## Background
A small orthopaedic workshop builds mobility aids to order, one customer at a time. Its next customer is a paraplegic pilot who wants to walk in training halls and at competitions. He needs a powered lower-body walking exoskeleton. He balances on two forearm crutches; his legs give neither force nor feeling.

## Goals
- Walk on level floor in steps of 350 mm, each taking 1.5 s.
- Rise from a seat and sit down again.
- The machine, not the pilot's arms, moves his weight from foot to foot.
- Run for 2 hours on its own 48 V supply. A helper can renew the supply in 5 minutes without opening any electronics.
- The pilot gives every command without letting go of the crutches.
- Pilot and helper can both reach a stop. It works even if a processor fails, and the legs then hold instead of folding. A helper can free them afterwards.
- Everything that holds the pilot opens by hand.

## Constraints
- Pilot: 80 kg; hips 340 mm wide, hip joints 210 mm apart; hip to knee 405 mm, knee to ankle 400 mm; ankle 109 mm above the shoe's sole; thigh 160 mm and calf 116 mm across where they are held.
- Mass without the pilot: at most 85 kg, which is what the fall-arrest hoist leaves for it.
- Width with the legs parallel, without crutches: at most 850 mm, for doorways.
- Dry indoor use at 10 to 35 °C, with floor dust and sweat.
- One machine a year. Bought parts, material and outside work: at most €60,000.

---

## What one leg must carry

My mass budget is 66 kg, but a first addition of the pieces comes to about 76 kg, so I size for 76. The stance foot then carries (80 + 76) × 9.81 = 1,530 N. Three cases set the joint torques:

- **Straight leg held level.** The machine's thigh, shank and foot (estimated at 13.5, 7.4 and 2.1 kg) and the pilot's (8, 3.7 and 1.2 kg) load the hip with about 135 N m.
- **Rising from a seat, no help from the crutches.** Half the weight on a level thigh: 765 N × 0.405 m = 310 N m at the knee.
- **Standing on one leg.** Trunk and swing leg load the stance hip sideways: 9.81 × (73 × 0.105 + 13 × 0.21 + 28 × 0.36) = about 200 N m.

For speed, I let the knee bend 60° and straighten again in 1.5 s. That averages 80°/s and peaks near 126°/s.

## Which joints to drive

| Driven joints per leg | Result |
|---|---|
| Hip and knee flexion | The arms must drag the weight sideways. Fails the brief. |
| These and hip abduction | Can meet it with six drives. **Chosen.** |
| These and the ankle | A 6.5 kg drive at 0.805 m adds 51 N m to the level leg, 186 N m in all. Two bring the mass to 89 kg, over the limit. |

The abduction drives sit behind the pelvis, with their axes 105 mm from the middle, through the pilot's hip joints. Outside the hip drives, their 182 mm flanges would make the machine 2 × (363 + 182) = 1,090 mm wide.

## One drive, six times

A screw actuator with a crank is the alternative. Over the hip's 140° of travel its lever falls to cos 70° = 0.34 of its best, so a 60 mm crank would need 16 kN for 333 N m. A coaxial strain wave gear gives the same torque at every angle.

- **Gear:** size 32, 100:1, rated at 137 N m with a peak of 333 N m. The next size down gives about half.
- **Motor:** frameless, 2.4 N m with a 6.7 N m peak. At 70 % gear efficiency the joint's rated torque needs 2.0 N m and its peak 4.8 N m. 2,700 rpm gives 162°/s.
- **Brake:** spring-applied, 3.2 N m, so 320 N m at the joint. It barely holds the 310 N m of a half-risen pilot.
- **Output bearing:** a crossed roller bearing. The abduction drive's is loaded most, as the hip axis lies 193 mm ahead of it: 1,530 N × 0.193 m and the hip's peak of 333 N m make 628 N m, against 1,254 N m static.

One design for all six joints, but for the hip's cap, means one set of drawings, set-ups and spares, which the cost aim asks for. At hip and knee, a dog on two 5 mm dowels runs in a slotted ring that ends the travel 1 to 3° past the controlled range. A slotted sector does this for abduction.

## Links beside the leg, not under it

The links stand outside the pilot's legs, so stance bends them sideways: 1,530 N × 0.093 m = 142 N m in the shank, and × 0.139 m = 213 N m in the thigh. Strength is easy; stiffness decides. Over 220 mm of its length, a 14 × 19 mm spine turns the 12.7 mm shank plate into a tee with about six times the bending stiffness. The thigh link becomes a channel with two 8 mm webs, about four times as stiff as a flat 110 × 12.7 mm plate, even where it is pocketed down to a 3 mm floor.

The ankle swings freely from 30° down to 20° up, and a tension spring lifts the toe. A hardened 12 mm pin, 40 mm from the axis, ends the swing in a curved slot. With all the weight on the ball of the foot it takes 1,530 × 135 / 40 = 5.2 kN, or about 64 MPa on the 6.8 mm of pin that bears in the plate. The 38 × 15 mm dry bush sees 1,530 / (38 × 15) = 2.7 MPa from the weight alone, and about 9.5 MPa when the pin's 5.2 kN is added at right angles.

## Holding a body that cannot feel

Cuffs at mid-thigh and calf push the leg through 8 mm of foam. At rated knee torque the thigh cuff takes 137 / 0.2025 = 680 N. Two ribs beside the strap carry this into the cuff's foot.

A padded lumbar brace and the shoulder harness take the hips' reaction on the trunk. The back plate is only 4.76 mm thick, so two ribs, 33 mm deep at the root, stiffen it. Side-release, cam and ratchet buckles all open by hand.

## Energy, stopping and cables

Two 48 V, 8 Ah packs hold 768 Wh, which allows 384 W on average for 2 hours. In the back unit they would share a case with the electronics. On the shanks each hangs on two hooks, and a helper frees it with two thumb screws and two plugs. The price is 1.9 kg × 9.81 × 0.675 m = 13 N m at the hip, already counted above.

A stop button on each thigh and one on the left crutch grip act through a two-channel safety relay. It cuts the drive supply and the brake coils without software. Each of the two rescue buttons on the back case, held down by a helper, opens one leg's three brakes from a separate battery.

The hip and knee driver boards ride in the thigh box, which keeps motor leads short. Only two 12 mm trunks cross each hip; they wind on a 158 mm sleeve round the drive. At the knee two more, and the sole's 3 mm lead, hang in slack loops. Coiled cords join the controls on the crutch grips to the back unit; the left one has two cores for each channel of the safety relay. These go on the grip's stop button from beneath, once it is screwed in; a screwed cover then shuts the 18 mm of room under it.

## Pieces for a single machine

No mould or casting pattern pays for itself on two or six copies, so the mechanical pieces are cut from stock or sintered from powder.

| Pieces | Material | Process and what it asks |
|---|---|---|
| Links, hip plates, ankle plate, foot bracket | Aluminium 7075-T6 | Milled from plate; round pocket corners |
| Output flange | Aluminium 7075-T6 | Turned, drilled from both faces |
| Drive housings, bells, stop rings | Aluminium 6061-T6 | Turned, then milled; pockets save mass six times over |
| Pelvis plate, back ribs | Aluminium 6061-T6 | Milled |
| Back plate, foot plate | Aluminium 6061-T6 | Laser cut; toe rolled up |
| Motor shaft | Stainless steel 303 | Turned from both ends |
| Cuffs, brace, caps, cases | PA12 | Sintered; the back case and lid each in two lapped halves |
| Pads and liners; straps | Foam; fabric | Cut flat |
| Crutch tubes | Aluminium 6061-T6 | Sawn, drilled |

Gears, bearings, joint encoders, packs, buckles and the safety relay are bought. Motor and brake are special orders on stock frames; their ratings are assumed until the makers confirm them.

## From bench to pilot

1. Build and close each drive on the bench.
2. Bolt the abduction drives and back unit to the pelvis plate.
3. Build each leg complete. The thigh cuff goes on before the driver base covers its screws.
4. Hang the legs on four M8 screws each.
5. Fit the harness and crutches, set the zeros, and try limits, brakes and stops before the pilot gets in.

For service, a drive's cap lifts off its leads, and the thigh panel opens the way to the driver plugs.

## Check against the brief

- **Step of 350 mm in 1.5 s:** to be tested. The hip allows it, with 12.6° behind upright of its 15°. The speed isn't shown: at 162°/s the swing takes 1.5 × 126 / 162 = 1.17 s, which leaves 0.33 s to shift the weight. The stride drawn takes 2.7 s a step, so a faster one must be worked out.
- **Rising and sitting:** missed for want of a safe seat; the motion itself is to be tested. The knee needs 310 of its 333 N m, a thin margin that is gone once one leg bears 54 % of the weight. The rear drives reach 333 mm behind the hip axis and their shrouds 95 mm below it, so only a narrow, backless seat fits. He could tip off that, so the machine needs a seat of its own that stands firm and has a rest behind the drives. Its width, footing and height, which must spare the knees, are to be worked out.
- **Weight shift:** to be tested. The 200 N m is below the peak but above the rating, for about half of each stride, so heating and gear life are open. Both must be worked out before release, and the balance too: the ankle has no sideways joint, and the sole's inner edge lies 195 − 95 − 73 = 27 mm from the body's middle. Upright on one leg, that leaves 1,530 × 0.027 = 41 N m to the crutches unless the pelvis tilts over the foot. If the arms have to relieve the drives, the target is missed.
- **2 hours:** to be tested against 384 W.
- **Supply renewed in 5 minutes:** to be tested. No electronics case is opened.
- **Commands from the crutches:** met in layout, but for the push button, whose reach isn't shown. With stops on the thighs alone, a hand would have to leave its grip, so a third stands on the left one. Its middle is 24 mm ahead of the grip's end and its top 27 mm above the grip, √(24² + 27²) = 36 mm away for a thumb of about 60 mm. Stick, trigger and push button on the right grip give all other commands. Whether a finger reaches the push button, 60 mm ahead of the grip's end, is to be tested, and whether the thumb strikes the stop by mistake. A button out of reach must move back, and a stop struck by mistake needs a collar.
- **Stop, hold, release:** stop and release are met in layout, holding is missed for want of margin, and all three are to be tested. The brakes hold 320 N m, less than the drives' peak. That is only 3 % over the half-risen load, where half as much again is usual: each needs 1.5 × 310 / 100 = 4.7 N m, which may lengthen the drives. The gear's shock limit is to be checked, and whether the rescue battery can still open both legs' brakes at once.
- **Opens by hand:** met, but slowly at the shoulders: the side straps have no quick release and must be loosened or drawn out of their ladder locks.
- **Fit:** met at the hips with the legs parallel, with 357 mm between the pads, but missed at the belt: it is only 254 mm across inside its pads, above the hip joints, and is to be tried on. On 340 mm hips that risks sores, so belt and brace must first be widened to his measure at that height. With a leg 25° out, the top of its hip plate would all but touch the belt, so the controller ends this travel at 15° and the slotted sector at 17°, where about 15 mm stay free; a stride takes 10°. If the belt grows by more than that on each side, the sector needs a shorter slot still. At 15° the hip pad's top edge also swings in to 158 mm from the middle, against 170 at his widest, so he must be measured there and the travel cut if it presses. The links are cut to this pilot and have no length setting. The liners match his thigh and calf at 160 and 116 mm.
- **Mass:** met so far at about 76 of 85 kg, to be weighed; that is 10 kg over my own budget. The pieces still missing may add 9 kg at most.
- **Width:** met, 773 of 850 mm over the stop guards.
- **Environment:** to be tested. The drives are closed and their gear rooms sealed. The back lid's 4 mm vents alone would admit fine dust, so a 3 mm filter mat lies behind each row of them. The cooling needs a test with it at 35 °C, and pads, straps and steel screws need one with sweat.
- **Skin:** missed at thigh and calf. Fore and aft the thigh cuff backs only 72 × 100 mm, so 680 N means 94 kPa on a thigh without feeling, unless the strap takes a share. By the same sum the calf cuff's 50 × 100 mm bear 137 / 0.1625 = 843 N, or 169 kPa, less what the shoe takes. The thigh cuff also gives an estimated 5.6 mm. All this needs supervised trials. Before these, both cuffs must bear on more of the leg, with the area worked out for rising too and for a pressure his doctor allows.
- **Cost:** not costed; quotes must be held against the €60,000 before release. The shared drive, stock plate and absence of tooling serve it; the special motors and brakes work against it.

## Next

The model that follows doesn't have the stronger brakes, the wider belt and brace, the larger thigh and calf cuffs and the seat yet. All of them hold up its release.

design.py (build123d, millimetres) builds the pieces and their assembly, and ends with product, the parts list, where each made piece names the folder of its shop programs. Its other words: bodies: what moves as one, the first standing still; joins: how the copies of a body hold; joints: a tree, each at 0 in the pose drawn; stops: copies that meet at the end of a range; couples: gears, screws, belts and cables; springs: their two ends; cables: drawn only; order: each copy with the way it comes from, and how far; show: about six seconds of the product at work; carries: the load of its use; yearly: how many are made in a year; spec: the ratings, loads, sizes and flows of such a product; drives: what moves each axis; tools: tool points with their payload; balances: it walks, flies, swims or balances. Part 1 of 5:

FILE: design.py
"""Walking exoskeleton: two legs with driven hip abduction, hip and knee, sprung ankles, back unit, harness and crutches."""
import math
from collections import namedtuple

from build123d import *


# ---------------------------------------------------------------- sizes
# Leg pieces: X to the rear, Y up the link, Z outward from the shank link's outer face.
HALF = 195  # middle of the pelvis to the leg's plane
THIGH, SHANK, ANKLE_H = 405, 400, 125
ABD_X, ABD_Y = 105, 165  # abduction drives, from the middle of the hip axis; the two axes meet in the pilot's hip joint
THIGH_Z, CALF_Z, FOOT_Z = -91, -96, -95  # middle of the pilot's thigh, calf and shoe
RANGES = {"abduction": (-15, 15), "hip": (-15, 125), "knee": (0, 110), "ankle": (-30, 20)}
LEAN, ROLL, ANKLE_ANGLE = 10, 2, 14
POSE = {1: {"abduction": 2, "hip": 15, "knee": 19, "ankle": ANKLE_ANGLE},
        -1: {"abduction": 0, "hip": 60, "knee": 81, "ankle": ANKLE_ANGLE}}
CRUTCH_POSE = {1: ((659, -357, 7), (401, -130, 935), 4, 0), -1: ((-641, -176, 5.5), (-404, -215, 925), 0, 50)}  # tip, grip, turn, set shorter by
COIL_WAY = {1: [(335, 170, 1090), (386, 90, 920), (398, -50, 845)], -1: [(-380, 20, 1045), (-430, -30, 960), (-442, -90, 835)]}  # middle line of each coiled cord
COIL_R, COIL_PITCH = 14, 6
# The trunk cables are equally long on both legs: they hang behind the hip, and lie in a loop at the knee
HIP_SAG = {1: 110, -1: 55}
KNEE_LOOPS = {1: [[(61, -133, 176), (130, -11, 138)], [(131, -96, 150), (136, 14, 136)], [(135, -26, 83), (120, 30, 106)]],
              -1: [[(93, -105, 127), (82, 22, 79)], [(113, -84, 145), (83, 20, 90)], [(110, 26, 62), (92, 6, 165)]]}

SHEET, PLATE, THICK_PLATE = 3.04, 12.7, 15.88
CLEAR = {3: 3.4, 4: 4.5, 5: 5.5, 6: 6.6, 8: 9, 10: 10.2}
EDGE, SEAM, FIT, RING_FIT = 0.5, 0.8, 0.02, 0.06  # lead-in chamfer, chamfer at a seam, radial play of a pilot and of the brake housing
GEAR_FIT = 0.015  # radial play of the two spigots that centre the wave generator, each turned to suit its gauged bore: 0.046 of run-out at most, which its Oldham hub takes up
WALL, BOARD_T, WEBBING, WASHER_T, SOCKET_PLAY = 2.5, 1.6, 2, 1.2, 0.4
PILOT = 2.7  # hole for 3.5 tapping screws
DOWEL_D, DOWEL_L, DOWEL_SEAT, DOWEL_HOLE = 5, 20, 4.98, 5.1  # ISO 8734 pin: pressed into its seat, free in its hole


def polar(radius, count, first=0):
    return [(radius * math.cos(a), radius * math.sin(a)) for a in (math.radians(first + 360 * k / count) for k in range(count))]


def corners(x, y, middle=0):
    return [(i * x, middle + j * y) for i, j in ((-1, -1), (1, -1), (1, 1), (-1, 1))]


def pair(x, y=0):
    return [(-x, y), (x, y)]


def spokes(radius, *angles):
    return [polar(radius, 1, angle)[0] for angle in angles]


def turned(points, angle):
    return [tuple(Vector(p).rotate(Axis.Z, angle))[:len(p)] for p in points]


def shifted(points, *places):
    return [(x + u, y + v) for u, v in places for x, y in points]


# Drive, outside
DRUM_R, TUBE_R, FLANGE_R, BODY_R, KNEE_R = 76, 73, 91, 68, 100
OUT_Z, BELL_Z, SKIRT_Z, LINK_Z, FLANGE_Z, MOTOR_Z, BRAKE_RING_Z, CAP_Z, END_Z = 3, 23, 25, 55, 62, 95, 127, 160, 168
NOSE_W, NOSE_R, NOSE_Z, CABLE_Z = 36, 92, 132, 142
NOSE_CABLES = [(-7, 9), (2.5, 3), (9, 4)]  # phases, brake, motor encoder: place across and diameter
NOTCH_W, NOTCH_Z = 28, (CABLE_Z - 7, CABLE_Z + 7)  # the leads are laid, with their plugs on, into a split grommet in an open notch
SLEEVE_Z, SLEEVE_R = 76, 79
CAP_SCREWS = [p for p in polar(69.5, 12, 15) if p[1] < 60]
CAP_SINK, SMALL_SINK_D = 1.5, 6.2
RIM_SCREWS, RIM_SINK = [p for p in polar(79, 24, 7.5) if p[1] > -70], 3.2  # round the inner face of each hip, but for the place of the stop dog
# Drive, inside
SPIGOT = 3
OUT_R, PILOT_R, DISC_Z = 55, 20, 13
BEARING_Z, BEARING_B, BEARING_RI, BEARING_RO, BEARING_SINK = 20, 15, 27.5, 60, 5.4  # crossed roller bearing 55 x 120 x 15
CUP_Z, CUP_BOSS, CUP_BORE_R, SPLINE_Z, SPLINE_B, SPLINE_R, WAVE_TOP = 38, 6.8, 13, 61.8, 14, 55, 82  # strain wave set 32
FRONT_BEARING_Z, SHIELD_Z, REAR_BEARING_Z, BRAKE_Z, BRAKE_B = 85.2, 92, 122.5, 130, 24
# The front bearing takes the wave generator's thrust both ways: it stands 0.2 proud under a retainer, and a spacer clamps its inner ring
FRONT_BEARING_TOP, SHAFT_COLLAR_R = FRONT_BEARING_Z + 7, 10.3
RETAINER_BORE, RETAINER_D, RETAINER_T, RETAINER_SCREWS, RETAINER_TAP = 27, 47, 1.21, polar(18.5, 3), 6.5
STACK_Z, STACK_B, STATOR_R, ROTOR_Z, ROTOR_B, ROTOR_R, HUB_Z = 100, 15, 50, 98, 19, 31, 96.5
SHAFT_END, MAGNET_Z = 156, 154
O_RING, WAVE_WASHER = 1, 0.6  # cord of the gear room's seal; fitted height of the washer that preloads the rotor bearings
OUT_SCREWS, INNER_SCREWS, OUTER_SCREWS = polar(50, 12, 15), polar(32.5, 8), polar(52.5, 8, 7.5)
CUP_SCREWS, SPLINE_SCREWS, TIE_SCREWS, BRAKE_SCREWS = polar(20, 8, 22.5), polar(50, 12), polar(63, 6), polar(33, 3, 90)
BOLT_R = 84
FLANGE_SCREWS, RING_SCREWS = polar(BOLT_R, 10), polar(BOLT_R, 10, 18)
READER_R, READER_D = 83, 10  # the way of the joint encoder's lead, which passes its plug
READER_SCREWS, READER_HOLE, LEAD_HOLE = pair(9, 63.3), [(0, READER_R)], [(NOSE_CABLES[0][0], 44)]
HUB_HOLES, ENCODER_SCREWS, ENCODER_BOARD = (polar(20, 6), 15), pair(16), (40, 40)
SINK_D, INNER_SINK, TIE_SINK, TAP_DEEP, SMALL_TAP_DEEP, DOG_TAP, CUP_TAP = 10, 6, 5, 14, 11, 18, 19.5
KEYWAYS = [(72, 7, 5, 14, 3), (107, 8, 5, 14, 3), (139, 5, 3, 10, 1.8)]  # DIN 6885: middle, shaft radius, width, length, depth
SHIELD_POCKET, MOTOR_POCKET, MOTOR_WINDOW = (21, 69, 24, 6.5), (53, 71, 24.5, 24), (53, 66, 23)  # radii, half angle, depth
POCKET_R, WINDOW_R = 7, 5.5
GEAR_POCKET, GEAR_POCKET_R, MOTOR_RELIEFS = (56.5, 66.5, 24, 27), 4.9, (polar(31, 6), 24)
FLANGE_RELIEFS = (polar(47, 12) + polar(32.5, 8, 22.5), 10, 16)  # holes for lightness: places, diameter, floor
DOG_R, DOG_HALF, DOG_TOP, DOG_FOOT_HALF, DOG_FOOT_TOP, STOP_R, STOP_B = (68.7, 78.2), 13, 41, 24, 23, 79, 8
STOP_SLOTS = {"abduction": (17, [-90]), "hip": (72, [-90]), "knee": (57, [-89, 89])}  # half travel and middle; the knee ring has a slot for each leg
SECTOR_T, SECTOR_SCREWS = 7.94, RING_SCREWS[6:]
DOG_SCREWS, DOG_PINS, DOG_PIN_DEEP, HIP_DOG = spokes(sum(DOG_R) / 2, -109, -90, -71), spokes(sum(DOG_R) / 2, -99.5, -80.5), 12, 108
RING_TURNS, RING_PIN = {"hip": {1: -18, -1: 18}, "knee": {1: 54, -1: 126}}, spokes(BOLT_R, -81)  # a stop ring on its drive, left and right; a pin in the link clocks it
LINK_IN = LINK_Z - PLATE

# Turned sections: radius, height and, where there is one, a chamfer
OUTPUT_FLANGE = [(0, 35), (12, 35), (12, -3), (PILOT_R - FIT, -3, EDGE), (PILOT_R - FIT, OUT_Z), (OUT_R - FIT, OUT_Z, EDGE), (OUT_R - FIT, 11), (57, 11), (57, DISC_Z),
                 (38, DISC_Z), (38, BEARING_Z, EDGE), (BEARING_RI - 0.005, BEARING_Z), (BEARING_RI - 0.005, CUP_Z, EDGE), (CUP_BORE_R - 0.01, CUP_Z),
                 (CUP_BORE_R - 0.01, 42, EDGE), (0, 42)]
GEAR_HOUSING = [(BEARING_RO, BEARING_Z, EDGE), (BODY_R - 0.04, BEARING_Z, EDGE), (BODY_R - 0.04, LINK_Z), (FLANGE_R, LINK_Z, SEAM), (FLANGE_R, FLANGE_Z, SEAM),
                (TUBE_R - GEAR_FIT, FLANGE_Z), (TUBE_R - GEAR_FIT, FLANGE_Z + SPIGOT, EDGE), (SPLINE_R, FLANGE_Z + SPIGOT, EDGE), (SPLINE_R, SPLINE_Z), (45, SPLINE_Z), (45, 37), (46, 37),
                (46, BEARING_Z + BEARING_B), (BEARING_RO, BEARING_Z + BEARING_B)]
BEARING_SHIELD = [(TUBE_R, FLANGE_Z, 1.4 * O_RING), (DRUM_R, FLANGE_Z, SEAM), (DRUM_R, MOTOR_Z, SEAM), (TUBE_R, MOTOR_Z, EDGE), (TUBE_R, SHIELD_Z), (14.99, SHIELD_Z, EDGE),
                  (14.99, FRONT_BEARING_Z), (13, FRONT_BEARING_Z), (13, 83.5), (TUBE_R, 83.5)]
MOTOR_FOOT = MOTOR_Z - 2.2
MOTOR_HOUSING = [(STATOR_R + 0.03, MOTOR_FOOT, EDGE), (TUBE_R - GEAR_FIT, MOTOR_FOOT, EDGE), (TUBE_R - GEAR_FIT, MOTOR_Z), (DRUM_R, MOTOR_Z, SEAM), (DRUM_R, BRAKE_RING_Z, SEAM),
                 (TUBE_R - RING_FIT, BRAKE_RING_Z), (TUBE_R - RING_FIT, BRAKE_Z, EDGE), (10, BRAKE_Z), (10, REAR_BEARING_Z + 6 + WAVE_WASHER), (12.01, REAR_BEARING_Z + 6 + WAVE_WASHER), (12.01, REAR_BEARING_Z, EDGE),
                 (48.6, REAR_BEARING_Z), (48.6, STACK_Z + STACK_B), (STATOR_R + 0.03, STACK_Z + STACK_B)]
BRAKE_HOUSING = [(TUBE_R, BRAKE_RING_Z, EDGE), (DRUM_R, BRAKE_RING_Z, SEAM), (DRUM_R, CAP_Z, EDGE), (TUBE_R, CAP_Z, EDGE)]
MOTOR_SHAFT = [(0, FLANGE_Z), (6.995, FLANGE_Z, EDGE), (6.995, WAVE_TOP + EDGE), (8.503, WAVE_TOP + EDGE, EDGE), (8.503, FRONT_BEARING_TOP),
               (SHAFT_COLLAR_R, FRONT_BEARING_TOP), (SHAFT_COLLAR_R, HUB_Z), (8.02, HUB_Z),
               (8.02, ROTOR_Z + ROTOR_B, 0.3), (7.2, ROTOR_Z + ROTOR_B), (7.2, REAR_BEARING_Z), (6.003, REAR_BEARING_Z), (6.003, BRAKE_Z, EDGE), (4.99, BRAKE_Z),
               (4.99, SHAFT_END, EDGE), (3.05, SHAFT_END), (3.05, MAGNET_Z), (0, MAGNET_Z)]
BEARING_SPACER = [(8.53, WAVE_TOP, 0.2), (SHAFT_COLLAR_R, WAVE_TOP, 0.2), (SHAFT_COLLAR_R, FRONT_BEARING_Z, 0.2), (8.53, FRONT_BEARING_Z, 0.2)]
ROTOR_HUB = [(8, HUB_Z, EDGE), (32.5, HUB_Z), (32.5, ROTOR_Z), (ROTOR_R - FIT, ROTOR_Z), (ROTOR_R - FIT, ROTOR_Z + ROTOR_B, EDGE), (8, ROTOR_Z + ROTOR_B, EDGE)]


def bell_section(r):
    return [(PILOT_R, 0, EDGE), (r, 0, 1.5), (r, BELL_Z, EDGE), (r - WALL, BELL_Z, EDGE), (r - WALL, OUT_Z), (PILOT_R, OUT_Z, EDGE)]


def stop_ring_section(r):
    return [(r - WALL, SKIRT_Z, EDGE), (r, SKIRT_Z, EDGE), (r, LINK_IN, 1.5), (BODY_R + 0.1, LINK_IN, EDGE), (BODY_R + 0.1, LINK_IN - STOP_B), (r - WALL, LINK_IN - STOP_B)]


# Pelvis
PELVIS_TOP, EYE_R, SIDE_EYE_R, BRACKET_H = 160, 60, 84, 75
REAR_REACH = HALF - PLATE - ABD_X
REAR_Y = ABD_Y + OUT_Z - THICK_PLATE
CORNER_ROWS, CORNER_DEEP = (-64, -44, 44, 64), 22
CORNER_SCREWS = [(REAR_Y + THICK_PLATE / 2, v) for v in CORNER_ROWS]
SPACER, SPACERS = (8.4, 15, 10), 2  # kept under each corner screw's head; put behind the side plates, they widen the frame from 365 to 385 or 405 inside
SHROUD_R, SHROUD_T, SHROUD_GAP, SHROUD_SCREWS = (58.5, 94.5), 1.8, 1.5, corners(44, 60)  # shuts in the abduction stop and encoder; one of its holes is for the other side
SHROUD_RELIEF = (BODY_R + SHROUD_GAP, 0.8)  # its floor is thinner where it passes under the encoder reader: radius and depth
EYE_RELIEFS, RIM_RELIEFS, REAR_NOTCH = (polar(34, 8), 18), (spokes(63, *range(108, 253, 12)), SINK_D), (17, 33)
HEAD_SINK, HIP_PAD = 5.5, (140, 4)  # the screws on the hip axis lie below the face, under a pad
BACK_ROWS, BACK_FOOT_HALF = (115, 145), 145
BACK_SCREWS = [(x, y) for x in (-90, 0, 90) for y in BACK_ROWS]
PELVIS_WINDOWS = ((56, 44), pair(48, 126))
LUMBAR_ROWS, BRACE_SPAN, BRACE_WALL, BRACE_WRAP = (66, 92), (20, 210), 4, 50  # a shell round the back of the pilot's pelvis: 720 N press with 18 kPa
BRACE_RIB, BRACE_WEBS, BRACE_SHELVES = 2.5, (25, 60), (28, 104, 155)
# Back unit
BACK_T, BACK_HALF, BACK_LOW, BACK_TOP, BACK_CORNER = 4.76, 180, 100, 620, 25
CASE, CASE_Y, EAR_T = (244, 358, 90), 369, 4
CASE_SCREWS = corners(40, CASE[1] / 2 + 7)
TRUNK_D = 12
CASE_SLOT_X, CASE_CABLE_Z, SIDE_GLAND_Y = 70, 60, -46  # the cables lie in rubber glands in the seam, and the lid's screws squeeze these on them
SIDE_GLAND, SIDE_CABLES = (50, 20, 12), [(-15, TRUNK_D), (3, TRUNK_D), (18, 4)]  # power trunk, bus trunk, crutch cord: place and diameter
LEAD_GLAND, LEAD_CABLES = (42, 16, WALL), NOSE_CABLES + [(16, 3)]
CASE_CORNER, LID_SCREWS = 22, corners(CASE[0] / 2 - 10.5, CASE[1] / 2 - 10.5) + corners(CASE[0] / 2 - 6, SIDE_GLAND[0] / 2 + 7, SIDE_GLAND_Y) + pair(CASE[0] / 2 - 6, 16)
CASE_LAP, CASE_JAW = (-2, 6), 15  # case and lid are each sintered in two halves, which lap; depth of the screw bosses and gland jaws
VENT_Y, VENT_FILTER = 125, (156, 56, 3)  # middle of each row of vents in the lid, and the mat behind it
SWITCH_AT, RESCUE_Y, RESCUE_Z = (-85, CASE[1] / 2, 40), -124, 45
BACK_WINDOWS = [((26, 150), pair(155, 310)), ((26, 70), pair(155, 490)), ((110, 46), [(0, 585)]), ((130, 60), [(0, 490)]), ((84, 112), [(0, 346)]), ((46, 66), [(87, 326)]),
                ((26, 30), pair(152, 586)), ((64, 56), pair(45, 138))]  # behind the pads
RIB_X, RIB_T, RIB_TAP, RIB_ROWS = 130, 9.53, 12, range(185, 566, 76)  # two ribs carry the hips' torque up to the harness
BACK_RIB = [(105, 0, 1), (575, 0, 1), (575, 14, 5), (180, 33, 40), (130, 33, 20), (105, 20, 5)]
RIB_SCREWS, RIB_FOOT_SCREWS = ([p for y in rows for p in pair(RIB_X, y)] for rows in (RIB_ROWS, BACK_ROWS))
RIB_THREADS = [(y, RIB_TAP + 4) for y in BACK_ROWS] + [(y, RIB_TAP) for y in RIB_ROWS]
HANDLE_X, HANDLE_Y, HANDLE_SPAN, HANDLE_H, HANDLE_D, HANDLE_R, HANDLE_TAP = 165, 470, 140, 71, 12.7, 51, 18  # the hard rod is bent cold at four diameters
PAD, PAD_Y, PAD_CORNER, CLOTH, YOKE_Y = (336, 380, 25), 420, 40, 1.5, 505
# Electronics
DRIVER_BOARD, POWER_BOARD, CRUTCH_BOARD, STANDOFF_H, STANDOFF_D = (110, 72), (110, 124), (62, 48), 8, 4.2  # 5 of air under the boards, 3 under their pins
BOARD_SCREWS, POWER_SCREWS, CRUTCH_SCREWS = corners(50, 31), corners(50, 57) + pair(50), corners(22, 20)
BACK_DRIVERS, POWER_AT, THIGH_DRIVERS = pair(58, 243), (0, 346), [(0, 52), (0, -52)]
DRIVER_PLUGS = {"phases": (18, 26), "brake": (-3, 29), "motor encoder": (-17, 29), "joint encoder": (-34, 29), "supply": (18, -28), "bus": (-31, -31)}
POWER_PLUGS = {"left leg": (-37, -44), "right leg": (37, -44), "left bus": (-36, 11), "right bus": (36, 11), "left rescue": (-43, 22), "right rescue": (43, 22),
               "left driver": (-12, -55), "right driver": (12, -55), "left driver bus": (-49, -20), "right driver bus": (49, -20), "battery stud": (-10, -10), "drive stud": (10, -10),
               "coil": (44, 46), "converter": (-45, 46), "computer": (-28, 56), "safety relay": (7, 56), "rescue battery": (35, 56), "main switch": (46, 34), "chopper": (-44, 34)}
CRUTCH_PLUGS = {"cord": (0, 14), "display": (-24, 0), "button": (14, -14), "trigger": (25, 9), "stick": (25, -4)}
MOTOR_PEGS, TRUNK_PEGS = pair(10.9, -3.15), pair(13.72, -3.18)  # Mega-Fit headers, 2 x 3 and 2 x 4
UNITS = {"Computer": ((0, 490), (140, 70, 34)), "Contactor": ((88, 400), (40, 44, 44)), "Converter": ((-88, 403), (50, 60, 22)), "Inertial sensor": ((-82, 322), (26, 26, 14)),
         "Brake chopper": ((-94, 490), (36, 56, 24)), "Safety relay": ((0, 422), (22.5, 99, 79)), "Rescue battery": ((94, 484), (38, 72, 52))}
UNIT_TURNS = {"Safety relay": 90}
# Thigh
WAIST, BOX, BOX_CORNER, BOX_TOP, BOX_ROUND = 55, (176, 212), 33, 160, 22
BOX_Z = LINK_Z + SHEET
WEB_H, WEB_R, THIGH_WEB = 19.05, 2, (8, 224)  # both links stand on edge against the stance leg's sideways moment: the thigh's is a channel, the shank's a tee
THIGH_FLOOR, THIGH_POCKET_R, THIGH_POCKETS = 3, 9, [(0, 54), (-67, 38), (67, 38)]  # middle and length
BOX_SCREWS, PANEL_SCREWS, JUNCTION_SCREWS = corners(81.5, 60), corners(52, 70), pair(40)
BASE_SCREWS, JUNCTION = corners(14, 96), (24, 68, 22)
TRUNK_X, TRUNK_Z, READER_CABLE_Z = 44, (100, 126), 90
PANEL, PANEL_T, STOP_AT, GUARD_T = (128, 164), 1.52, (0, 48), 1.9
HATCH, GLAND, STOP_HOLE = (92, 156), (48, 20), 16.3
CUFF_H, CUFF_W, CUFF_BAND, CUFF_WALL, LINER, LINER_H, THIGH_R, CALF_R = 100, 56, 40, 3, 8, 120, 80, 58
CUFF_X, CUFF_Y, CUFF_FLOOR, NUT_PLATE = 14, 37.5, 8, (44, 16, 7.94)  # nut plates under the liner hold each cuff
CUFF_RIB_W, CUFF_RIB_DEEP, CUFF_RIB_FLAT, CUFF_RIB_R = 9, (17, 4), 40, 5  # a rib on each side of the strap, deep at the root and low at the tips, carries the leg's thrust to the foot
# Shank
SHIN_CUFF_Y, BATTERY_Y, GAP = -162.5, -270, 38
BLOCK, BLOCK_Y, POST, POST_YS, POST_SINK, LUG = (64, 60), -134, (70, 22), (SHIN_CUFF_Y - CUFF_Y, -285), 8, (9.8, 26, 34)
THUMB_Z, GUARD_SCREWS, GUARD_SEAT, GUARD_FACE = 22, pair(30), 6, 2.5
SPINE, SPINE_Y, SPINE_NOTCH = (14, 220), -212, (15, 19.5)
KNEE_HEAD, KNEE_HEAD_Y, KNEE_POCKET, KNEE_FLOOR = 6.35, -111, 84, 7  # the link is thicker at the knee
HOOK_Z, HOOK_W, LUG_TAP = 11, 6.4, 10  # each lug hangs on a shoulder screw, with its hole in line for the thumb screw
POST_RELIEFS, BLOCK_RELIEFS = ([(0, 0), (27, 0)], 12), ([(0, 9), (0, 22), *pair(24.5, 21)], 11)
BLOCK_SCREWS = pair(CUFF_X, SHIN_CUFF_Y + CUFF_Y - BLOCK_Y)
LUG_X, LUG_SCREWS = -(POST[0] + LUG[0]) / 2, [(0, -8), (0, 8)]
BATTERY_BOX, BATTERY_SEAM, BATTERY_TOP, PACK, PACK_PAD = (100, 285), 102, 152, (76, 215, 72), 25
BATTERY_Z = GAP + SHEET
BATTERY_SCREWS, PLUGS, PLUG_THREADS = corners(43, 135.5), pair(18), {"Battery plug": 20, "Monitor plug": 16}
# Ankle and foot
ANKLE_T, CLAMP_T, STOP_PIN_R = 9.53, 7.94, 40
STOP_PIN_D, STOP_PIN_SEAT = 12, 11.97
# The bush carries the weight and two thrust washers the foot's rolling moment, each at under 5 MPa
BUSH_D, BUSH_SEAT, BUSH_L, THRUST_D, THRUST_T = 38, 42, 15, 62, 1.5
END_PLAY, BOND, HARD_COAT = 0.2, 0.05, 0.03  # the play is what is left by the washers' bond lines and the anodising of the bracket, which is faced on both sides
SLEEVE_SEAT, SLEEVE_SPIGOT, SLEEVE_FLANGE, SLEEVE_SINK = 24, 8, 5, 7
ANKLE_Z = -PLATE - ANKLE_T
BRACKET_Z = ANKLE_Z - BOND - THRUST_T - THICK_PLATE
ANKLE_SCREWS = pair(12, 55) + pair(12, 17.5) + pair(12, -20)
CLAMP, CLAMP_Y = (46, 108), 17.5
UPPER_POST, LOWER_POST, SPRING_Z = (-104, 68), (-100, -87), 0
SOLE_T, FOOT_T, MAT_T, TREAD_T = 3, 6.35, 2, 5
FOOT_TOP = SOLE_T + FOOT_T - ANKLE_H
FOOT_HALF, TREAD_HALF, HEEL, BALL, TOE, TOE_UP, TOE_R = 73, 52, 85, -135, 52, 12, 70
RAIL_X, RAIL_SCREWS = BRACKET_Z + THICK_PLATE / 2 - FOOT_Z, (-66, -38, -10, 34)
RAIL_DEEP = 17
TOE_SCREW, INSTEP_SCREW, HEEL_SCREW, INSTEP_TILT = (-82, -98), (12, -82), (52, -94), 40
BINDING_SCREWS = [TOE_SCREW, INSTEP_SCREW, HEEL_SCREW]
ANKLE_PLATE = [(28, 66, 8), (-116, 84, 10), (-156, -66, 4), (-129, -68, 4), (-139, -36, 6), (-120, -30, 6), (-106, -60, 4), (28, -36, 14)]
ANKLE_WINDOW = [(-30, -34, 5), (-70, 4, 5), (-100, -46, 5)]
FOOT_BRACKET = [(30, 56, 26), (-30, 56, 26), (-38, -66, 30), (-116, -74, 10), (-116, FOOT_TOP, 2), (62, FOOT_TOP, 2), (62, -80, 10), (36, -60, 20)]
BINDING_RAIL = [(62, -80, 10), (10, -68, 20), (-40, -88, 30), (-100, -88, 10), (-100, FOOT_TOP, 2), (62, FOOT_TOP, 2)]
BRACKET_RELIEFS = ([(-1, -49), (-24, -81)], 28)
SLEEVE_L = THICK_PLATE + HARD_COAT + 2 * (THRUST_T + BOND) + END_PLAY
ANKLE_SLEEVE = [(9.5, -SLEEVE_FLANGE), (THRUST_D / 2, -SLEEVE_FLANGE, 1.5), (THRUST_D / 2, 0), (BUSH_D / 2 - 0.03, 0), (BUSH_D / 2 - 0.03, SLEEVE_L, 0.3), (SLEEVE_SEAT / 2 - FIT, SLEEVE_L),
                (SLEEVE_SEAT / 2 - FIT, SLEEVE_L + SLEEVE_SPIGOT, EDGE), (CLEAR[10] / 2, SLEEVE_L + SLEEVE_SPIGOT), (CLEAR[10] / 2, SLEEVE_SINK), (9.5, SLEEVE_SINK)]


def post_section(foot):
    return [(3.1, foot), (6, foot, EDGE), (6, SPRING_Z - 1.5), (4.5, SPRING_Z - 1.5), (4.5, SPRING_Z + 1.5), (3.1, SPRING_Z + 1.5)]


UPPER_SPRING_POST, LOWER_SPRING_POST = post_section(-PLATE), post_section(BRACKET_Z + THICK_PLATE)
# Buckles: X along the strap, away from the bar that its sewn loop goes round; Z outward
STRAP_W, STRAP_END, LAP_END, GRIP = 38, 14, 105, 0.3  # width, screw hole to the end, buckle to the end of the sewn lap, squeeze in a clamp
LAYER, BAR_D, BAR_AT, BUCKLE_FLOOR, BUCKLE_ENDS, PAWL_X = WEBBING + 0.1, 4, (-33, -1.5), 3, (-22, 26), -8
FOLD = (BAR_D + WEBBING) / 2  # middle line of webbing round a bar
LADDER_W, LADDER_T, TOOTH_PITCH, TOOTH_H, TEETH, LADDER_SPARE, THIGH_SPARE = 22, 3, 4, 1.2, 28, 60, 120
ARCH_R = RAIL_X - THICK_PLATE / 2
THIGH_WRAP, CALF_WRAP, SHOE_WRAP = THIGH_R + LINER + CUFF_WALL, CALF_R + LINER + CUFF_WALL, ARCH_R - WEBBING  # what the straps lie on
THIGH_TURN, ARCH_TURN, ARCH_RISE = -20, -20, {"Toe": 7, "Instep": 46}  # a buckle's place from the middle; screw to the centre of the arch
# Harness
BELT_HALF, BELT_BACK, BELT_FRONT, BELT_Z, BELT_W, BELT_PAD_T, BUCKLE_HALF, BUCKLE_T = 138, 131, -121, 60, 50, 8, 40, 10
BELT_FRONT_R, BELT_REAR_R, BELT_WRAP = BELT_HALF - BUCKLE_HALF, 76, 55
BELT_CORNER, LUMBAR_PAD = (BELT_HALF - BELT_REAR_R, BELT_BACK - BELT_REAR_R), (10, 88)
BELT_BARS = [(33, FOLD), (42, FOLD + LAYER)]  # each end of the belt turns round the first bar and is pinched under the second
SHOULDER_X, SHOULDER_Z, SHOULDER_T, LIFTER_Z = 95, 440, 8, 588
ANCHORS, ANCHOR_D, ANCHOR_H, ANCHOR_T, ANCHOR_EAR = {"Shoulder": (64, SHOULDER_Z), "Lifter": (25, LIFTER_Z)}, 6, 7.5, 3, 13.5  # footman loops on the back plate
PAD_FRONT = 2 * PAD[2] + CLOTH
SHOULDER_AT, SHOULDER_RUN = Pos(SHOULDER_Z, PAD_FRONT + WEBBING / 2 + LAYER), [50, (33, 80), 180, (103, 100), 150]
# Ladder locks: X along the loaded strand, on its middle line; Y outward. The strap turns round the first bar and is pinched under the second; a sewn tab holds the third
LOCK_W, LOCK_BARS, TAB_L = 25, [(0, FOLD), (9, FOLD + LAYER), (-11, FOLD - WEBBING)], 66
FRONT_LOCK, SIDE_LOCK, CHEST_AT, LIFTER_LOCK = -83, 32, -23, 76  # down from the end of the shoulder strap; the lifter's, ahead of the back plate
SIDE_SLOPE, SIDE_LEAD, SIDE_BEND, SIDE_L, SIDE_SPARE = 34, 24, 15, 230, 150  # a side strap draws in by 200 and lets out by 150
TONGUE, TONGUE_TIP, GUSSET, GUSSET_FOOT = (100, 50), 22, (90, 56), 25
CHEST_BARS = [(21 + x, y) for x, y in LOCK_BARS[:2]]

# A strap's run is its middle line: lengths, and bends (radius, angle to the left and, for a fold, the slant of its line). Holes: distance along it, diameter
Strap = namedtuple("Strap", "thick wide run start holes", defaults=(Location(), ()))


def bend_of(leg):
    return (*leg, 0)[:3] if isinstance(leg, tuple) else (0, 0, 0)


def run_length(run):
    return sum(math.radians(radius * abs(angle)) / math.cos(math.radians(slant)) or leg for leg, (radius, angle, slant) in zip(run, map(bend_of, run)))


def along(run, distance=math.inf):
    """The place on a strap's middle line, X along it and Y to its left."""
    place = Location()
    for leg in run:
        length, (radius, angle, slant) = min(distance, run_length([leg])), bend_of(leg)
        if radius:
            axis, tilt = Rot(0, slant, 0) * Pos(0, math.copysign(radius, angle)), math.radians(slant)
            place *= axis * Pos(0, 0, length * math.sin(tilt)) * Rot(0, 0, angle * length / run_length([leg])) * axis.inverse()
        else:
            place *= Pos(length, 0)
        distance -= length
    return place


def taut(*rolls, before=(), then=()):
    """Run and start of a strap pulled over rolls (x, y, radius), which turn it left if the radius is positive; its ends have none."""
    headings, run = [], []
    for (x, y, r), (u, v, q) in zip(rolls, rolls[1:]):
        span = math.hypot(u - x, v - y)
        headings.append(math.degrees(math.atan2(v - y, u - x) - math.asin((q - r) / span)))
        if r:
            run.append((abs(r), (headings[-1] - headings[-2]) % math.copysign(360, r)))
        run.append(math.sqrt(span ** 2 - (q - r) ** 2))
    return [*before, *run, *then], Pos(*rolls[0][:2]) * Rot(0, 0, headings[0]) * along(before).inverse()


def end_on(radius, angle):
    """The end of a strap that lies on a roll at the origin."""
    return (*spokes(math.hypot(radius, 3), angle)[0], 0)


def sewn_loop(r, turn):
    """Clockwise round a limb to the buckle on top of it, round the bar and back on itself."""
    return [(0, 0, -r - WEBBING / 2), *turned([(BAR_AT[0], r + BAR_AT[1], FOLD)], turn), (0, 0, r + WEBBING / 2 + LAYER),
            end_on(r + WEBBING / 2 + LAYER, 90 + turn + math.degrees(LAP_END / (r + FOLD)))]


def through_buckle(r, turn, thick):
    """Into the buckle's mouth, and out over its bar."""
    level = r + BUCKLE_FLOOR + thick / 2
    return turned([(BUCKLE_ENDS[1], level - 8, 8), (BAR_AT[0], level, 0)], turn)


def ladder(r, turn, *rolls):
    tip = [(30, 50)]
    return taut(*rolls, *through_buckle(r, turn, LADDER_T), then=[*tip, LADDER_SPARE - PAWL_X + BAR_AT[0] - run_length(tip)])


def binding(name):
    """The two halves of a shoe strap."""
    rise, screw = ARCH_RISE[name.title()], [(STRAP_END, CLEAR[5])]
    halves = {" strap": (WEBBING, STRAP_W, *taut((WEBBING / 2 - ARCH_R, -rise - STRAP_END, 0), *sewn_loop(SHOE_WRAP, ARCH_TURN))),
              " ladder": (LADDER_T, LADDER_W, *ladder(SHOE_WRAP, ARCH_TURN, (ARCH_R - LADDER_T / 2, -rise - STRAP_END, 0), (0, 0, ARCH_R - LADDER_T / 2)))}
    return {name + half: Strap(thick, wide, run, Pos(0, rise) * start, screw) for half, (thick, wide, run, start) in halves.items()}


def thigh_band(tail):
    rolls = [(x, y, -r) for x, y, r in sewn_loop(THIGH_WRAP, THIGH_TURN)[::-1]]
    return Strap(WEBBING, STRAP_W, *taut(*rolls, *through_buckle(THIGH_WRAP, THIGH_TURN, WEBBING), then=tail))


def hoop(thick, wide, inside, z=0):
    """Round a limb, open toward the other leg."""
    return Strap(thick, wide, [(inside + thick / 2, 356)], Rot(0, 0, 182) * Pos(inside + thick / 2, 0, z) * Rot(0, 0, 90))


def belt_layer(thick, inset):
    half = [(BELT_FRONT_R - inset, BELT_WRAP), BELT_BACK - BELT_FRONT - BELT_FRONT_R - BELT_REAR_R, (BELT_REAR_R - inset, 90)]
    return Strap(thick, 100, [*half, 2 * (BELT_HALF - BELT_REAR_R), *half[::-1]], Pos(BUCKLE_HALF, BELT_FRONT + BELT_FRONT_R, 10) * Rot(0, 0, 90 - BELT_WRAP) * Pos(0, inset - BELT_FRONT_R))


def anchored(z, front, side):
    """In through the back pad, round the anchor's bar and out again; both layers are sewn together."""
    x, y = z + side * (FOLD + LAYER / 2), front + WEBBING / 2 - FOLD
    return [(x, y, side * FOLD), (x, 17, side * FOLD), (z, ANCHOR_H, -side * (ANCHOR_D + WEBBING) / 2), (2 * z - x, 17, side * FOLD), (x, y, -side * (FOLD + LAYER))]


def over_shoulder(distance, above):
    return tuple((SHOULDER_AT * along(SHOULDER_RUN, distance) * Pos(0, -above)).position)[:2]


def adjustable(loaded, spare, lift=0):
    """A strap threaded in a ladder lock at the origin: its legs up to the lock, and those of its spare end, which leaves lift degrees outward."""
    (x, y), (u, v), _ = LOCK_BARS
    threaded = taut((1, 0, 0), (x, y, -FOLD), (u, v, FOLD), (*shifted(turned([(1, -FOLD)], lift), (u, v))[0], 0))[0][1:-1]
    return Strap(WEBBING, LOCK_W, [*loaded, *threaded, *spare], Rot(0, 0, 180) * along(loaded).inverse())


def side_band(s, tail):
    """From the gusset at the flank round the ribs to its lock on the chest; the spare end comes back on top."""
    return adjustable([SIDE_L, (SIDE_BEND, 90, -s * SIDE_SLOPE), SIDE_LEAD], [SIDE_LEAD - LOCK_BARS[1][0], (SIDE_BEND + LAYER + 0.1, -90, s * SIDE_SLOPE), *tail])


def from_lifter(distance, above):
    """A place over the shoulder, as seen from the lifter's lock."""
    up, ahead = over_shoulder(distance, above)
    return ahead - LIFTER_LOCK, up - LIFTER_Z + LOCK_BARS[2][1]


(TAB_X, TAB_Y), YOKE_FACE = LOCK_BARS[2], PAD_FRONT + CLOTH + WEBBING / 2 - LIFTER_LOCK
BELT_ROLLS = [(BELT_BARS[1][0], BELT_FRONT - BELT_BARS[1][1], FOLD), (BELT_BARS[0][0], BELT_FRONT - BELT_BARS[0][1], -FOLD), (BUCKLE_HALF, BELT_FRONT + BELT_FRONT_R, BELT_FRONT_R),
              (*BELT_CORNER, BELT_REAR_R + BRACE_WALL)]
LUMBAR_BEND = (BELT_REAR_R - (WEBBING + LUMBAR_PAD[0]) / 2, BRACE_WRAP)
THIGH_TAIL = [(40, 45), 10, (THIGH_WRAP, 25)]
STRAPS = {
    **binding("toe"),
    **binding("instep"),
    "heel strap": Strap(WEBBING, 25, *taut((ARCH_R - 1, -STRAP_END, 0), (ARCH_R - 31, 9, 30), (31 - ARCH_R, 9, 30), (1 - ARCH_R, -STRAP_END, 0)), [(STRAP_END, CLEAR[5]), (-STRAP_END, CLEAR[5])]),
    "thigh liner": hoop(LINER, LINER_H, THIGH_R),
    "liner binding": hoop(CLOTH, 9, THIGH_R + LINER, 4.5 - LINER_H / 2),
    "shin liner": hoop(LINER, LINER_H, CALF_R),
    "thigh strap": thigh_band([*THIGH_TAIL, THIGH_SPARE - PAWL_X + BAR_AT[0] - run_length(THIGH_TAIL)]),
    "long thigh strap": thigh_band([(12, 10), 22, (FOLD, -180, 43), 175, (60, -68), 70]),
    "shin strap": Strap(WEBBING, STRAP_W, *taut(end_on(CALF_WRAP + WEBBING / 2, 30), *sewn_loop(CALF_WRAP, 0))),
    "shin ladder": Strap(LADDER_T, LADDER_W, *ladder(CALF_WRAP, 0, end_on(CALF_WRAP + WEBBING + LADDER_T / 2, -18), (0, 0, CALF_WRAP + WEBBING + LADDER_T / 2))),
    "thigh cover": Strap(CLOTH, 122, [(BOX_CORNER + CLOTH / 2, 65), BOX[1] - 2 * BOX_CORNER, (BOX_CORNER + CLOTH / 2, 65)]),
    "cover strap": Strap(WEBBING, STRAP_W, [70, (3.5, 180), 16]),
    "hip belt": Strap(WEBBING, BELT_W, *taut((69, BELT_FRONT - LAYER, 0), *BELT_ROLLS, *[(-x, y, r) for x, y, r in BELT_ROLLS[::-1]], (-60, BELT_FRONT - LAYER, 0),
                                             before=[150, (5.5, 180, 43)], then=[(7, 180, -25), 100, (16, -84, -50), 250])),  # its spare ends are folded down
    "belt cover": belt_layer(WEBBING, WEBBING),
    "belt pad": belt_layer(BELT_PAD_T, 1.5 * WEBBING + BELT_PAD_T / 2),
    "back border": Strap(CLOTH, 2 * PAD[2], *taut((0.5, -(PAD[1] + CLOTH) / 2, 0), *[(i * (PAD[0] / 2 - PAD_CORNER), j * (PAD[1] / 2 - PAD_CORNER), PAD_CORNER + CLOTH / 2)
                                                                                    for i, j in ((1, -1), (1, 1), (-1, 1), (-1, -1))], (-0.5, -(PAD[1] + CLOTH) / 2, 0))),
    "shoulder strap": Strap(WEBBING, ANCHORS["Shoulder"][0], *taut((*over_shoulder(72, LAYER + 0.1), 0), (*over_shoulder(50, -33), -33 - LAYER), *anchored(SHOULDER_Z, PAD_FRONT, 1),
                                                                   (*over_shoulder(50, 0), 0), then=SHOULDER_RUN[1:])),
    "shoulder pad": Strap(SHOULDER_T, ANCHORS["Shoulder"][0], [50, (28, 80), 180, (98, 100), 150], SHOULDER_AT * Pos(0, (WEBBING + SHOULDER_T) / 2)),
    "lumbar pad": Strap(*LUMBAR_PAD, [LUMBAR_BEND, 2 * BELT_CORNER[0], LUMBAR_BEND], Pos(*BELT_CORNER, BRACE_SPAN[1] - LUMBAR_PAD[1] / 2) * Rot(0, 0, 180 - BRACE_WRAP) * Pos(0, -LUMBAR_BEND[0])),
    "lifter tab": Strap(WEBBING, LOCK_W, *taut((YOKE_FACE, -56, 0), (YOKE_FACE - FOLD, -6.4, FOLD), (ANCHOR_H - LIFTER_LOCK, TAB_Y, -(ANCHOR_D + WEBBING) / 2), (TAB_X, TAB_Y, -FOLD),
                                               (TAB_X - 44, TAB_Y, 0))),
    "lifter strap": adjustable(taut((*from_lifter(272, WEBBING), 0), (*from_lifter(220, WEBBING + 20), -20), (25, -20, 20), (0, 0, 0))[0], [16, (20 + LAYER, -12), 80]),
    "shoulder tab": Strap(WEBBING, LOCK_W, *taut((TAB_X - TAB_L, -WEBBING, 0), (TAB_X, TAB_Y, FOLD), (TAB_X - 10, LAYER - WEBBING + 6, -6), (TAB_X - TAB_L, LAYER - WEBBING, 0))),
    "front strap": adjustable([125], [75], LEAN),
    "side strap": side_band(-1, [SIDE_SPARE]),
    "long side strap": side_band(1, [32, (FOLD, 180, 56), SIDE_SPARE]),  # its spare end is folded down
    "chest strap": adjustable([100], [45]),
}
# Crutch: Z up the tube from the tip, -Y forward
TUBE_WALL, GRIP_Z, GRIP_L, GRIP_R, SOCKET_R, FOREARM_TILT = 1.4, 975, 125, 16, 18, 14
TUBES = {"lower": (19.05, 12, 500), "middle": (22.225, 400, 720), "upper": (25.4, 610, GRIP_Z - 10), "forearm": (22.225, 14, 215)}  # diameter, from, to
PIN_ZS, TUBE_HOLE = (440, 650), 6.2
TUBE_HOLES = {"lower": [PIN_ZS[0] - 100 + 25 * k for k in range(6)], "middle": list(PIN_ZS), "upper": [PIN_ZS[1] + 25 * k for k in range(6)], "forearm": []}
CONTROL, CONTROL_LID, CONTROL_SCREWS, DISPLAY = (84, 60, 40), 3, corners(37, 25), (50, 30)
CONTROL_PODS = {"Trigger": ((0, -12), 16, 10, 5), "Thumb stick": ((29, -28), 24, 16, 11)}  # under the box: place, diameter, seat, height
PORT, PORT_Z, LAMP, LAMP_Z = (31, 7), -3, (9, 3), -7


# ---------------------------------------------------------------- features
UP = (Align.CENTER, Align.CENTER, Align.MIN)


def chamfered(points):
    """A turned section with its chamfers worked in."""
    out = []
    for k, (r, z, *size) in enumerate(points):
        for other in (points[k - 1], points[(k + 1) % len(points)]) if size else ():
            share = size[0] / math.hypot(other[0] - r, other[1] - z)
            out.append((r + (other[0] - r) * share, z + (other[1] - z) * share))
        out += [] if size else [(r, z)]
    return out


def section(points):
    with BuildSketch(Plane.XZ, mode=Mode.PRIVATE) as sketch:
        with BuildLine():
            Polyline(*chamfered(points), close=True)
        make_face()
    return sketch.sketch


def ring(inner, outer, low, high, edge=0.3):
    return section([(inner, low, edge), (outer, low, edge), (outer, high, edge), (inner, high, edge)])


def outline(points, plane=Plane.XY):
    """A polygon whose corners (x, y, radius) are rounded."""
    with BuildSketch(plane, mode=Mode.PRIVATE) as sketch:
        Polygon(*[p[:2] for p in points], align=None)
        for x, y, radius in points:
            if radius:
                fillet(sketch.vertices().sort_by_distance((x, y, 0))[0], radius)
    return sketch.sketch


def panel(size, radius, z=0, at=(0, 0)):
    with BuildSketch(Plane.XY.offset(z), mode=Mode.PRIVATE) as sketch:
        with Locations(at):
            RectangleRounded(size[0], size[1], radius)
    return sketch.sketch


def sector(inner, outer, half, middle, radius, z):
    """A piece of a ring, half degrees to each side of middle, with round corners."""
    with BuildSketch(Plane.XY.offset(z), mode=Mode.PRIVATE) as sketch:
        Circle(outer)
        Circle(inner, mode=Mode.SUBTRACT)
        Polygon((0, 0), *spokes(2 * outer, -half, 0, half), align=None, mode=Mode.INTERSECT)
        fillet(sketch.vertices(), radius)
    return sketch.sketch.rotate(Axis.Z, middle)


def rounds(points, d, low, high, mode=Mode.ADD):
    with Locations(*[(x, y, low) for x, y in points]):
        Cylinder(d / 2, high - low, align=UP, mode=mode)


def holes(points, d, low, high):
    rounds(points, d, low, high, Mode.SUBTRACT)


def cross(starts, way, d, length, mode=Mode.SUBTRACT):
    """Holes or pegs that run from each start along way."""
    with Locations(*[Plane(start, z_dir=way).location for start in starts]):
        Cylinder(d / 2, length, align=UP, mode=mode)


def countersinks(points, z):
    """For ISO 10642 M5 heads that come from below."""
    with Locations(*[(x, y, z) for x, y in points]):
        Cone(5.6, CLEAR[5] / 2, 5.6 - CLEAR[5] / 2, align=UP, mode=Mode.SUBTRACT)


def block(x, y, z, mode=Mode.ADD):
    with Locations((x[0], y[0], z[0])):
        Box(x[1] - x[0], y[1] - y[0], z[1] - z[0], align=Align.MIN, mode=mode)


def hood(size, corner, low, high, edge):
    """A block with round corners and a rounded top edge."""
    with BuildPart(mode=Mode.PRIVATE) as body:
        extrude(panel(size, corner, low), high - low)
        fillet(body.edges().group_by(Axis.Z)[-1], edge)
    return body.part


def shell(size, corner, low, high, edge):
    return hood(size, corner, low, high, edge) - hood([v - 2 * WALL for v in size], corner - WALL, low - 1, high - WALL, max(edge - WALL, 0.5))


def at(frame, *point):
    return [round(v, 3) for v in (frame * Pos(*point)).position]


def toward(frame, *way):
    return [round(v, 6) for v in ((frame * Pos(*way)).position - frame.position).normalized()]


CENTRE = [(0, 0)]


# ---------------------------------------------------------------- drive
def make_output_flange():
    with BuildPart() as flange:
        revolve(section(OUTPUT_FLANGE), Axis.Z)
        holes(OUT_SCREWS, 5, OUT_Z, DISC_Z)
        holes(INNER_SCREWS, CLEAR[5], OUT_Z, BEARING_Z)
        holes(INNER_SCREWS, SINK_D, OUT_Z, OUT_Z + INNER_SINK)
        holes(CUP_SCREWS, 8, CUP_Z - CUP_TAP, CUP_Z)  # cup of size 32: eight M8 on 40, which hold 480 N m by friction
        places, d, floor = FLANGE_RELIEFS
        holes(places, d, OUT_Z, floor)
    return flange.part


def make_gear_housing():
    inner, outer, half, deep = GEAR_POCKET
    with BuildPart() as housing:
        revolve(section(GEAR_HOUSING), Axis.Z)
        holes(FLANGE_SCREWS, CLEAR[5], LINK_Z, FLANGE_Z)
        holes(READER_HOLE, READER_D, LINK_Z, FLANGE_Z)
        holes(OUTER_SCREWS, 5, BEARING_Z + BEARING_B, BEARING_Z + BEARING_B + TAP_DEEP)
        holes(SPLINE_SCREWS, 5, SPLINE_Z - TAP_DEEP, SPLINE_Z)
        holes(TIE_SCREWS, 5, FLANGE_Z + SPIGOT - TAP_DEEP, FLANGE_Z + SPIGOT)
        holes(READER_SCREWS, 3, BEARING_Z, BEARING_Z + SMALL_TAP_DEEP)
        for middle in range(30, 360, 60):
            extrude(sector(inner, outer, half, middle, GEAR_POCKET_R, FLANGE_Z + SPIGOT - deep), deep, mode=Mode.SUBTRACT)
    return housing.part


def make_bearing_shield():
    inner, outer, half, deep = SHIELD_POCKET
    with BuildPart() as shield:
        revolve(section(BEARING_SHIELD), Axis.Z)
        holes(TIE_SCREWS, CLEAR[5], FLANGE_Z, SHIELD_Z)
        holes(RETAINER_SCREWS, 3, SHIELD_Z - RETAINER_TAP, SHIELD_Z)
        for middle in range(30, 360, 60):
            extrude(sector(inner, outer, half, middle, POCKET_R, SHIELD_Z - deep), deep, mode=Mode.SUBTRACT)
    return shield.part


def make_bearing_retainer():
    with BuildPart() as retainer:
        rounds(CENTRE, RETAINER_D, 0, RETAINER_T)
        holes(CENTRE, RETAINER_BORE, 0, RETAINER_T)
        holes(RETAINER_SCREWS, CLEAR[3], 0, RETAINER_T)
    return retainer.part


def make_bearing_spacer():
    return turned_piece(BEARING_SPACER)


def make_motor_housing():
    inner, outer, half, deep = MOTOR_POCKET
    with BuildPart() as housing:
        revolve(section(MOTOR_HOUSING), Axis.Z)
        for middle in range(30, 360, 60):
            extrude(sector(inner, outer, half, middle, POCKET_R, MOTOR_FOOT), deep, mode=Mode.SUBTRACT)
            extrude(sector(*MOTOR_WINDOW, middle, WINDOW_R, MOTOR_FOOT + deep), BRAKE_Z - MOTOR_FOOT - deep, mode=Mode.SUBTRACT)
        holes(TIE_SCREWS, CLEAR[5], MOTOR_FOOT, BRAKE_Z)
        holes(TIE_SCREWS, SINK_D, BRAKE_Z - TIE_SINK, BRAKE_Z)
        holes(BRAKE_SCREWS, 4, REAR_BEARING_Z, BRAKE_Z)
        holes(CAP_SCREWS, 3, BRAKE_Z - SMALL_TAP_DEEP, BRAKE_Z)
        holes(LEAD_HOLE, 12, REAR_BEARING_Z - 2, BRAKE_Z)
        holes(*MOTOR_RELIEFS, REAR_BEARING_Z, BRAKE_Z)
    return housing.part


def make_brake_housing():
    with BuildPart() as housing:
        revolve(section(BRAKE_HOUSING), Axis.Z)
        block((-NOTCH_W / 2, NOTCH_W / 2), (BODY_R, NOSE_R), (NOTCH_Z[0], CAP_Z), Mode.SUBTRACT)
    return housing.part


def make_motor_shaft():
    with BuildPart() as shaft:
        revolve(section(MOTOR_SHAFT), Axis.Z)
        holes(CENTRE, 5, FLANGE_Z, FLANGE_Z + TAP_DEEP)
        for z, r, wide, long, deep in KEYWAYS:
            with BuildSketch(Plane((0, r - deep, z), x_dir=(0, 0, 1), z_dir=(0, 1, 0))):
                SlotOverall(long, wide)
            extrude(amount=deep + 1, mode=Mode.SUBTRACT)
    return shaft.part

def make_rotor_hub():
    with BuildPart() as hub:
        revolve(section(ROTOR_HUB), Axis.Z)
        holes(*HUB_HOLES, HUB_Z, ROTOR_Z + ROTOR_B)
        block((-2.5, 2.5), (0, 10.3), (HUB_Z, ROTOR_Z + ROTOR_B), Mode.SUBTRACT)  # DIN 6885 keyway 5
    return hub.part


def make_cup_washer():
    with BuildPart() as washer:
        rounds(CENTRE, 56, 0, SHEET)
        holes(CENTRE, 24, 0, SHEET)
        holes(CUP_SCREWS, CLEAR[8], 0, SHEET)
    return washer.part


def make_drive_cap():
    with BuildPart() as cap:
        revolve(section([(0, 165), (66, 165), (66, CAP_Z - SPIGOT), (TUBE_R - 0.3, CAP_Z - SPIGOT, EDGE), (TUBE_R - 0.3, CAP_Z), (DRUM_R, CAP_Z), (DRUM_R, END_Z, 1.5), (0, END_Z)]), Axis.Z)
        with BuildPart():  # cable nose
            extrude(panel((NOSE_W, 24), 4, NOSE_Z, (0, NOSE_R - 12)), END_Z - NOSE_Z)
            holes(CENTRE, 2 * DRUM_R + 0.6, NOSE_Z, CAP_Z)
            block((-NOTCH_W / 2, NOTCH_W / 2), (BODY_R, NOSE_R), (NOSE_Z, NOTCH_Z[1]), Mode.SUBTRACT)  # open below, so that the cap lifts off the leads
            block((0.3 - NOTCH_W / 2, NOTCH_W / 2 - 0.3), (TUBE_R - 2, NOSE_R), (NOTCH_Z[1], CAP_Z))  # this tongue shuts the notch and presses the grommet
        holes(CAP_SCREWS, CLEAR[3], CAP_Z - SPIGOT, END_Z)
        holes(CAP_SCREWS, SMALL_SINK_D, END_Z - CAP_SINK, END_Z)
        rounds(ENCODER_SCREWS, 7, CAP_Z + BOARD_T, 165)
        holes(ENCODER_SCREWS, 1.7, CAP_Z, END_Z - 1)
    return cap.part


def make_hip_cap():
    with BuildPart() as cap:
        add(make_drive_cap())
        revolve(section([(DRUM_R + 0.3, SLEEVE_Z, EDGE), (SLEEVE_R, SLEEVE_Z), (SLEEVE_R, 165, 2), (DRUM_R - 1, 165), (DRUM_R - 1, CAP_Z), (DRUM_R + 0.3, CAP_Z)]), Axis.Z)  # the trunk cables wind on this sleeve
        block((-NOTCH_W / 2, NOTCH_W / 2), (BODY_R, NOSE_R), (SLEEVE_Z, NOTCH_Z[1]), Mode.SUBTRACT)
    return cap.part


def bell(r):
    with BuildPart() as cup:
        revolve(section(bell_section(r)), Axis.Z)
        holes(OUT_SCREWS + DOG_SCREWS, CLEAR[5], 0, OUT_Z)
        holes(DOG_PINS, DOWEL_HOLE, 0, OUT_Z)
        holes(*EYE_RELIEFS, 0, OUT_Z)
    return cup.part


def make_knee_bell():
    return bell(KNEE_R)


def make_hip_bell():
    with BuildPart() as cup:
        add(bell(FLANGE_R))
        holes(RIM_SCREWS, 3, 0, OUT_Z)
    return cup.part


def stop_slots(kind, z=0):
    """The dog's travel, which ends 1 to 3 degrees past the controller's range."""
    half, middles = STOP_SLOTS[kind]
    return [sector(BODY_R - 8, STOP_R, half + DOG_HALF, middle, 3.5, z) for middle in middles]


def in_ring(points, kind):
    """Places on a drive's flange as they lie in its stop ring, for either leg."""
    return [p for turn in RING_TURNS[kind].values() for p in turned(points, -turn)]


def stop_ring(r, kind):
    with BuildPart() as stop:
        revolve(section(stop_ring_section(r)), Axis.Z)
        for slot in stop_slots(kind, LINK_IN - STOP_B):
            extrude(slot, STOP_B, mode=Mode.SUBTRACT)
        holes(RING_SCREWS, 5, LINK_IN - STOP_B, LINK_IN)
        holes(in_ring(RING_PIN, kind), DOWEL_HOLE, LINK_IN - STOP_B, LINK_IN)
        holes(in_ring(READER_HOLE, kind), READER_D, LINK_IN - STOP_B, LINK_IN)
    return stop.part
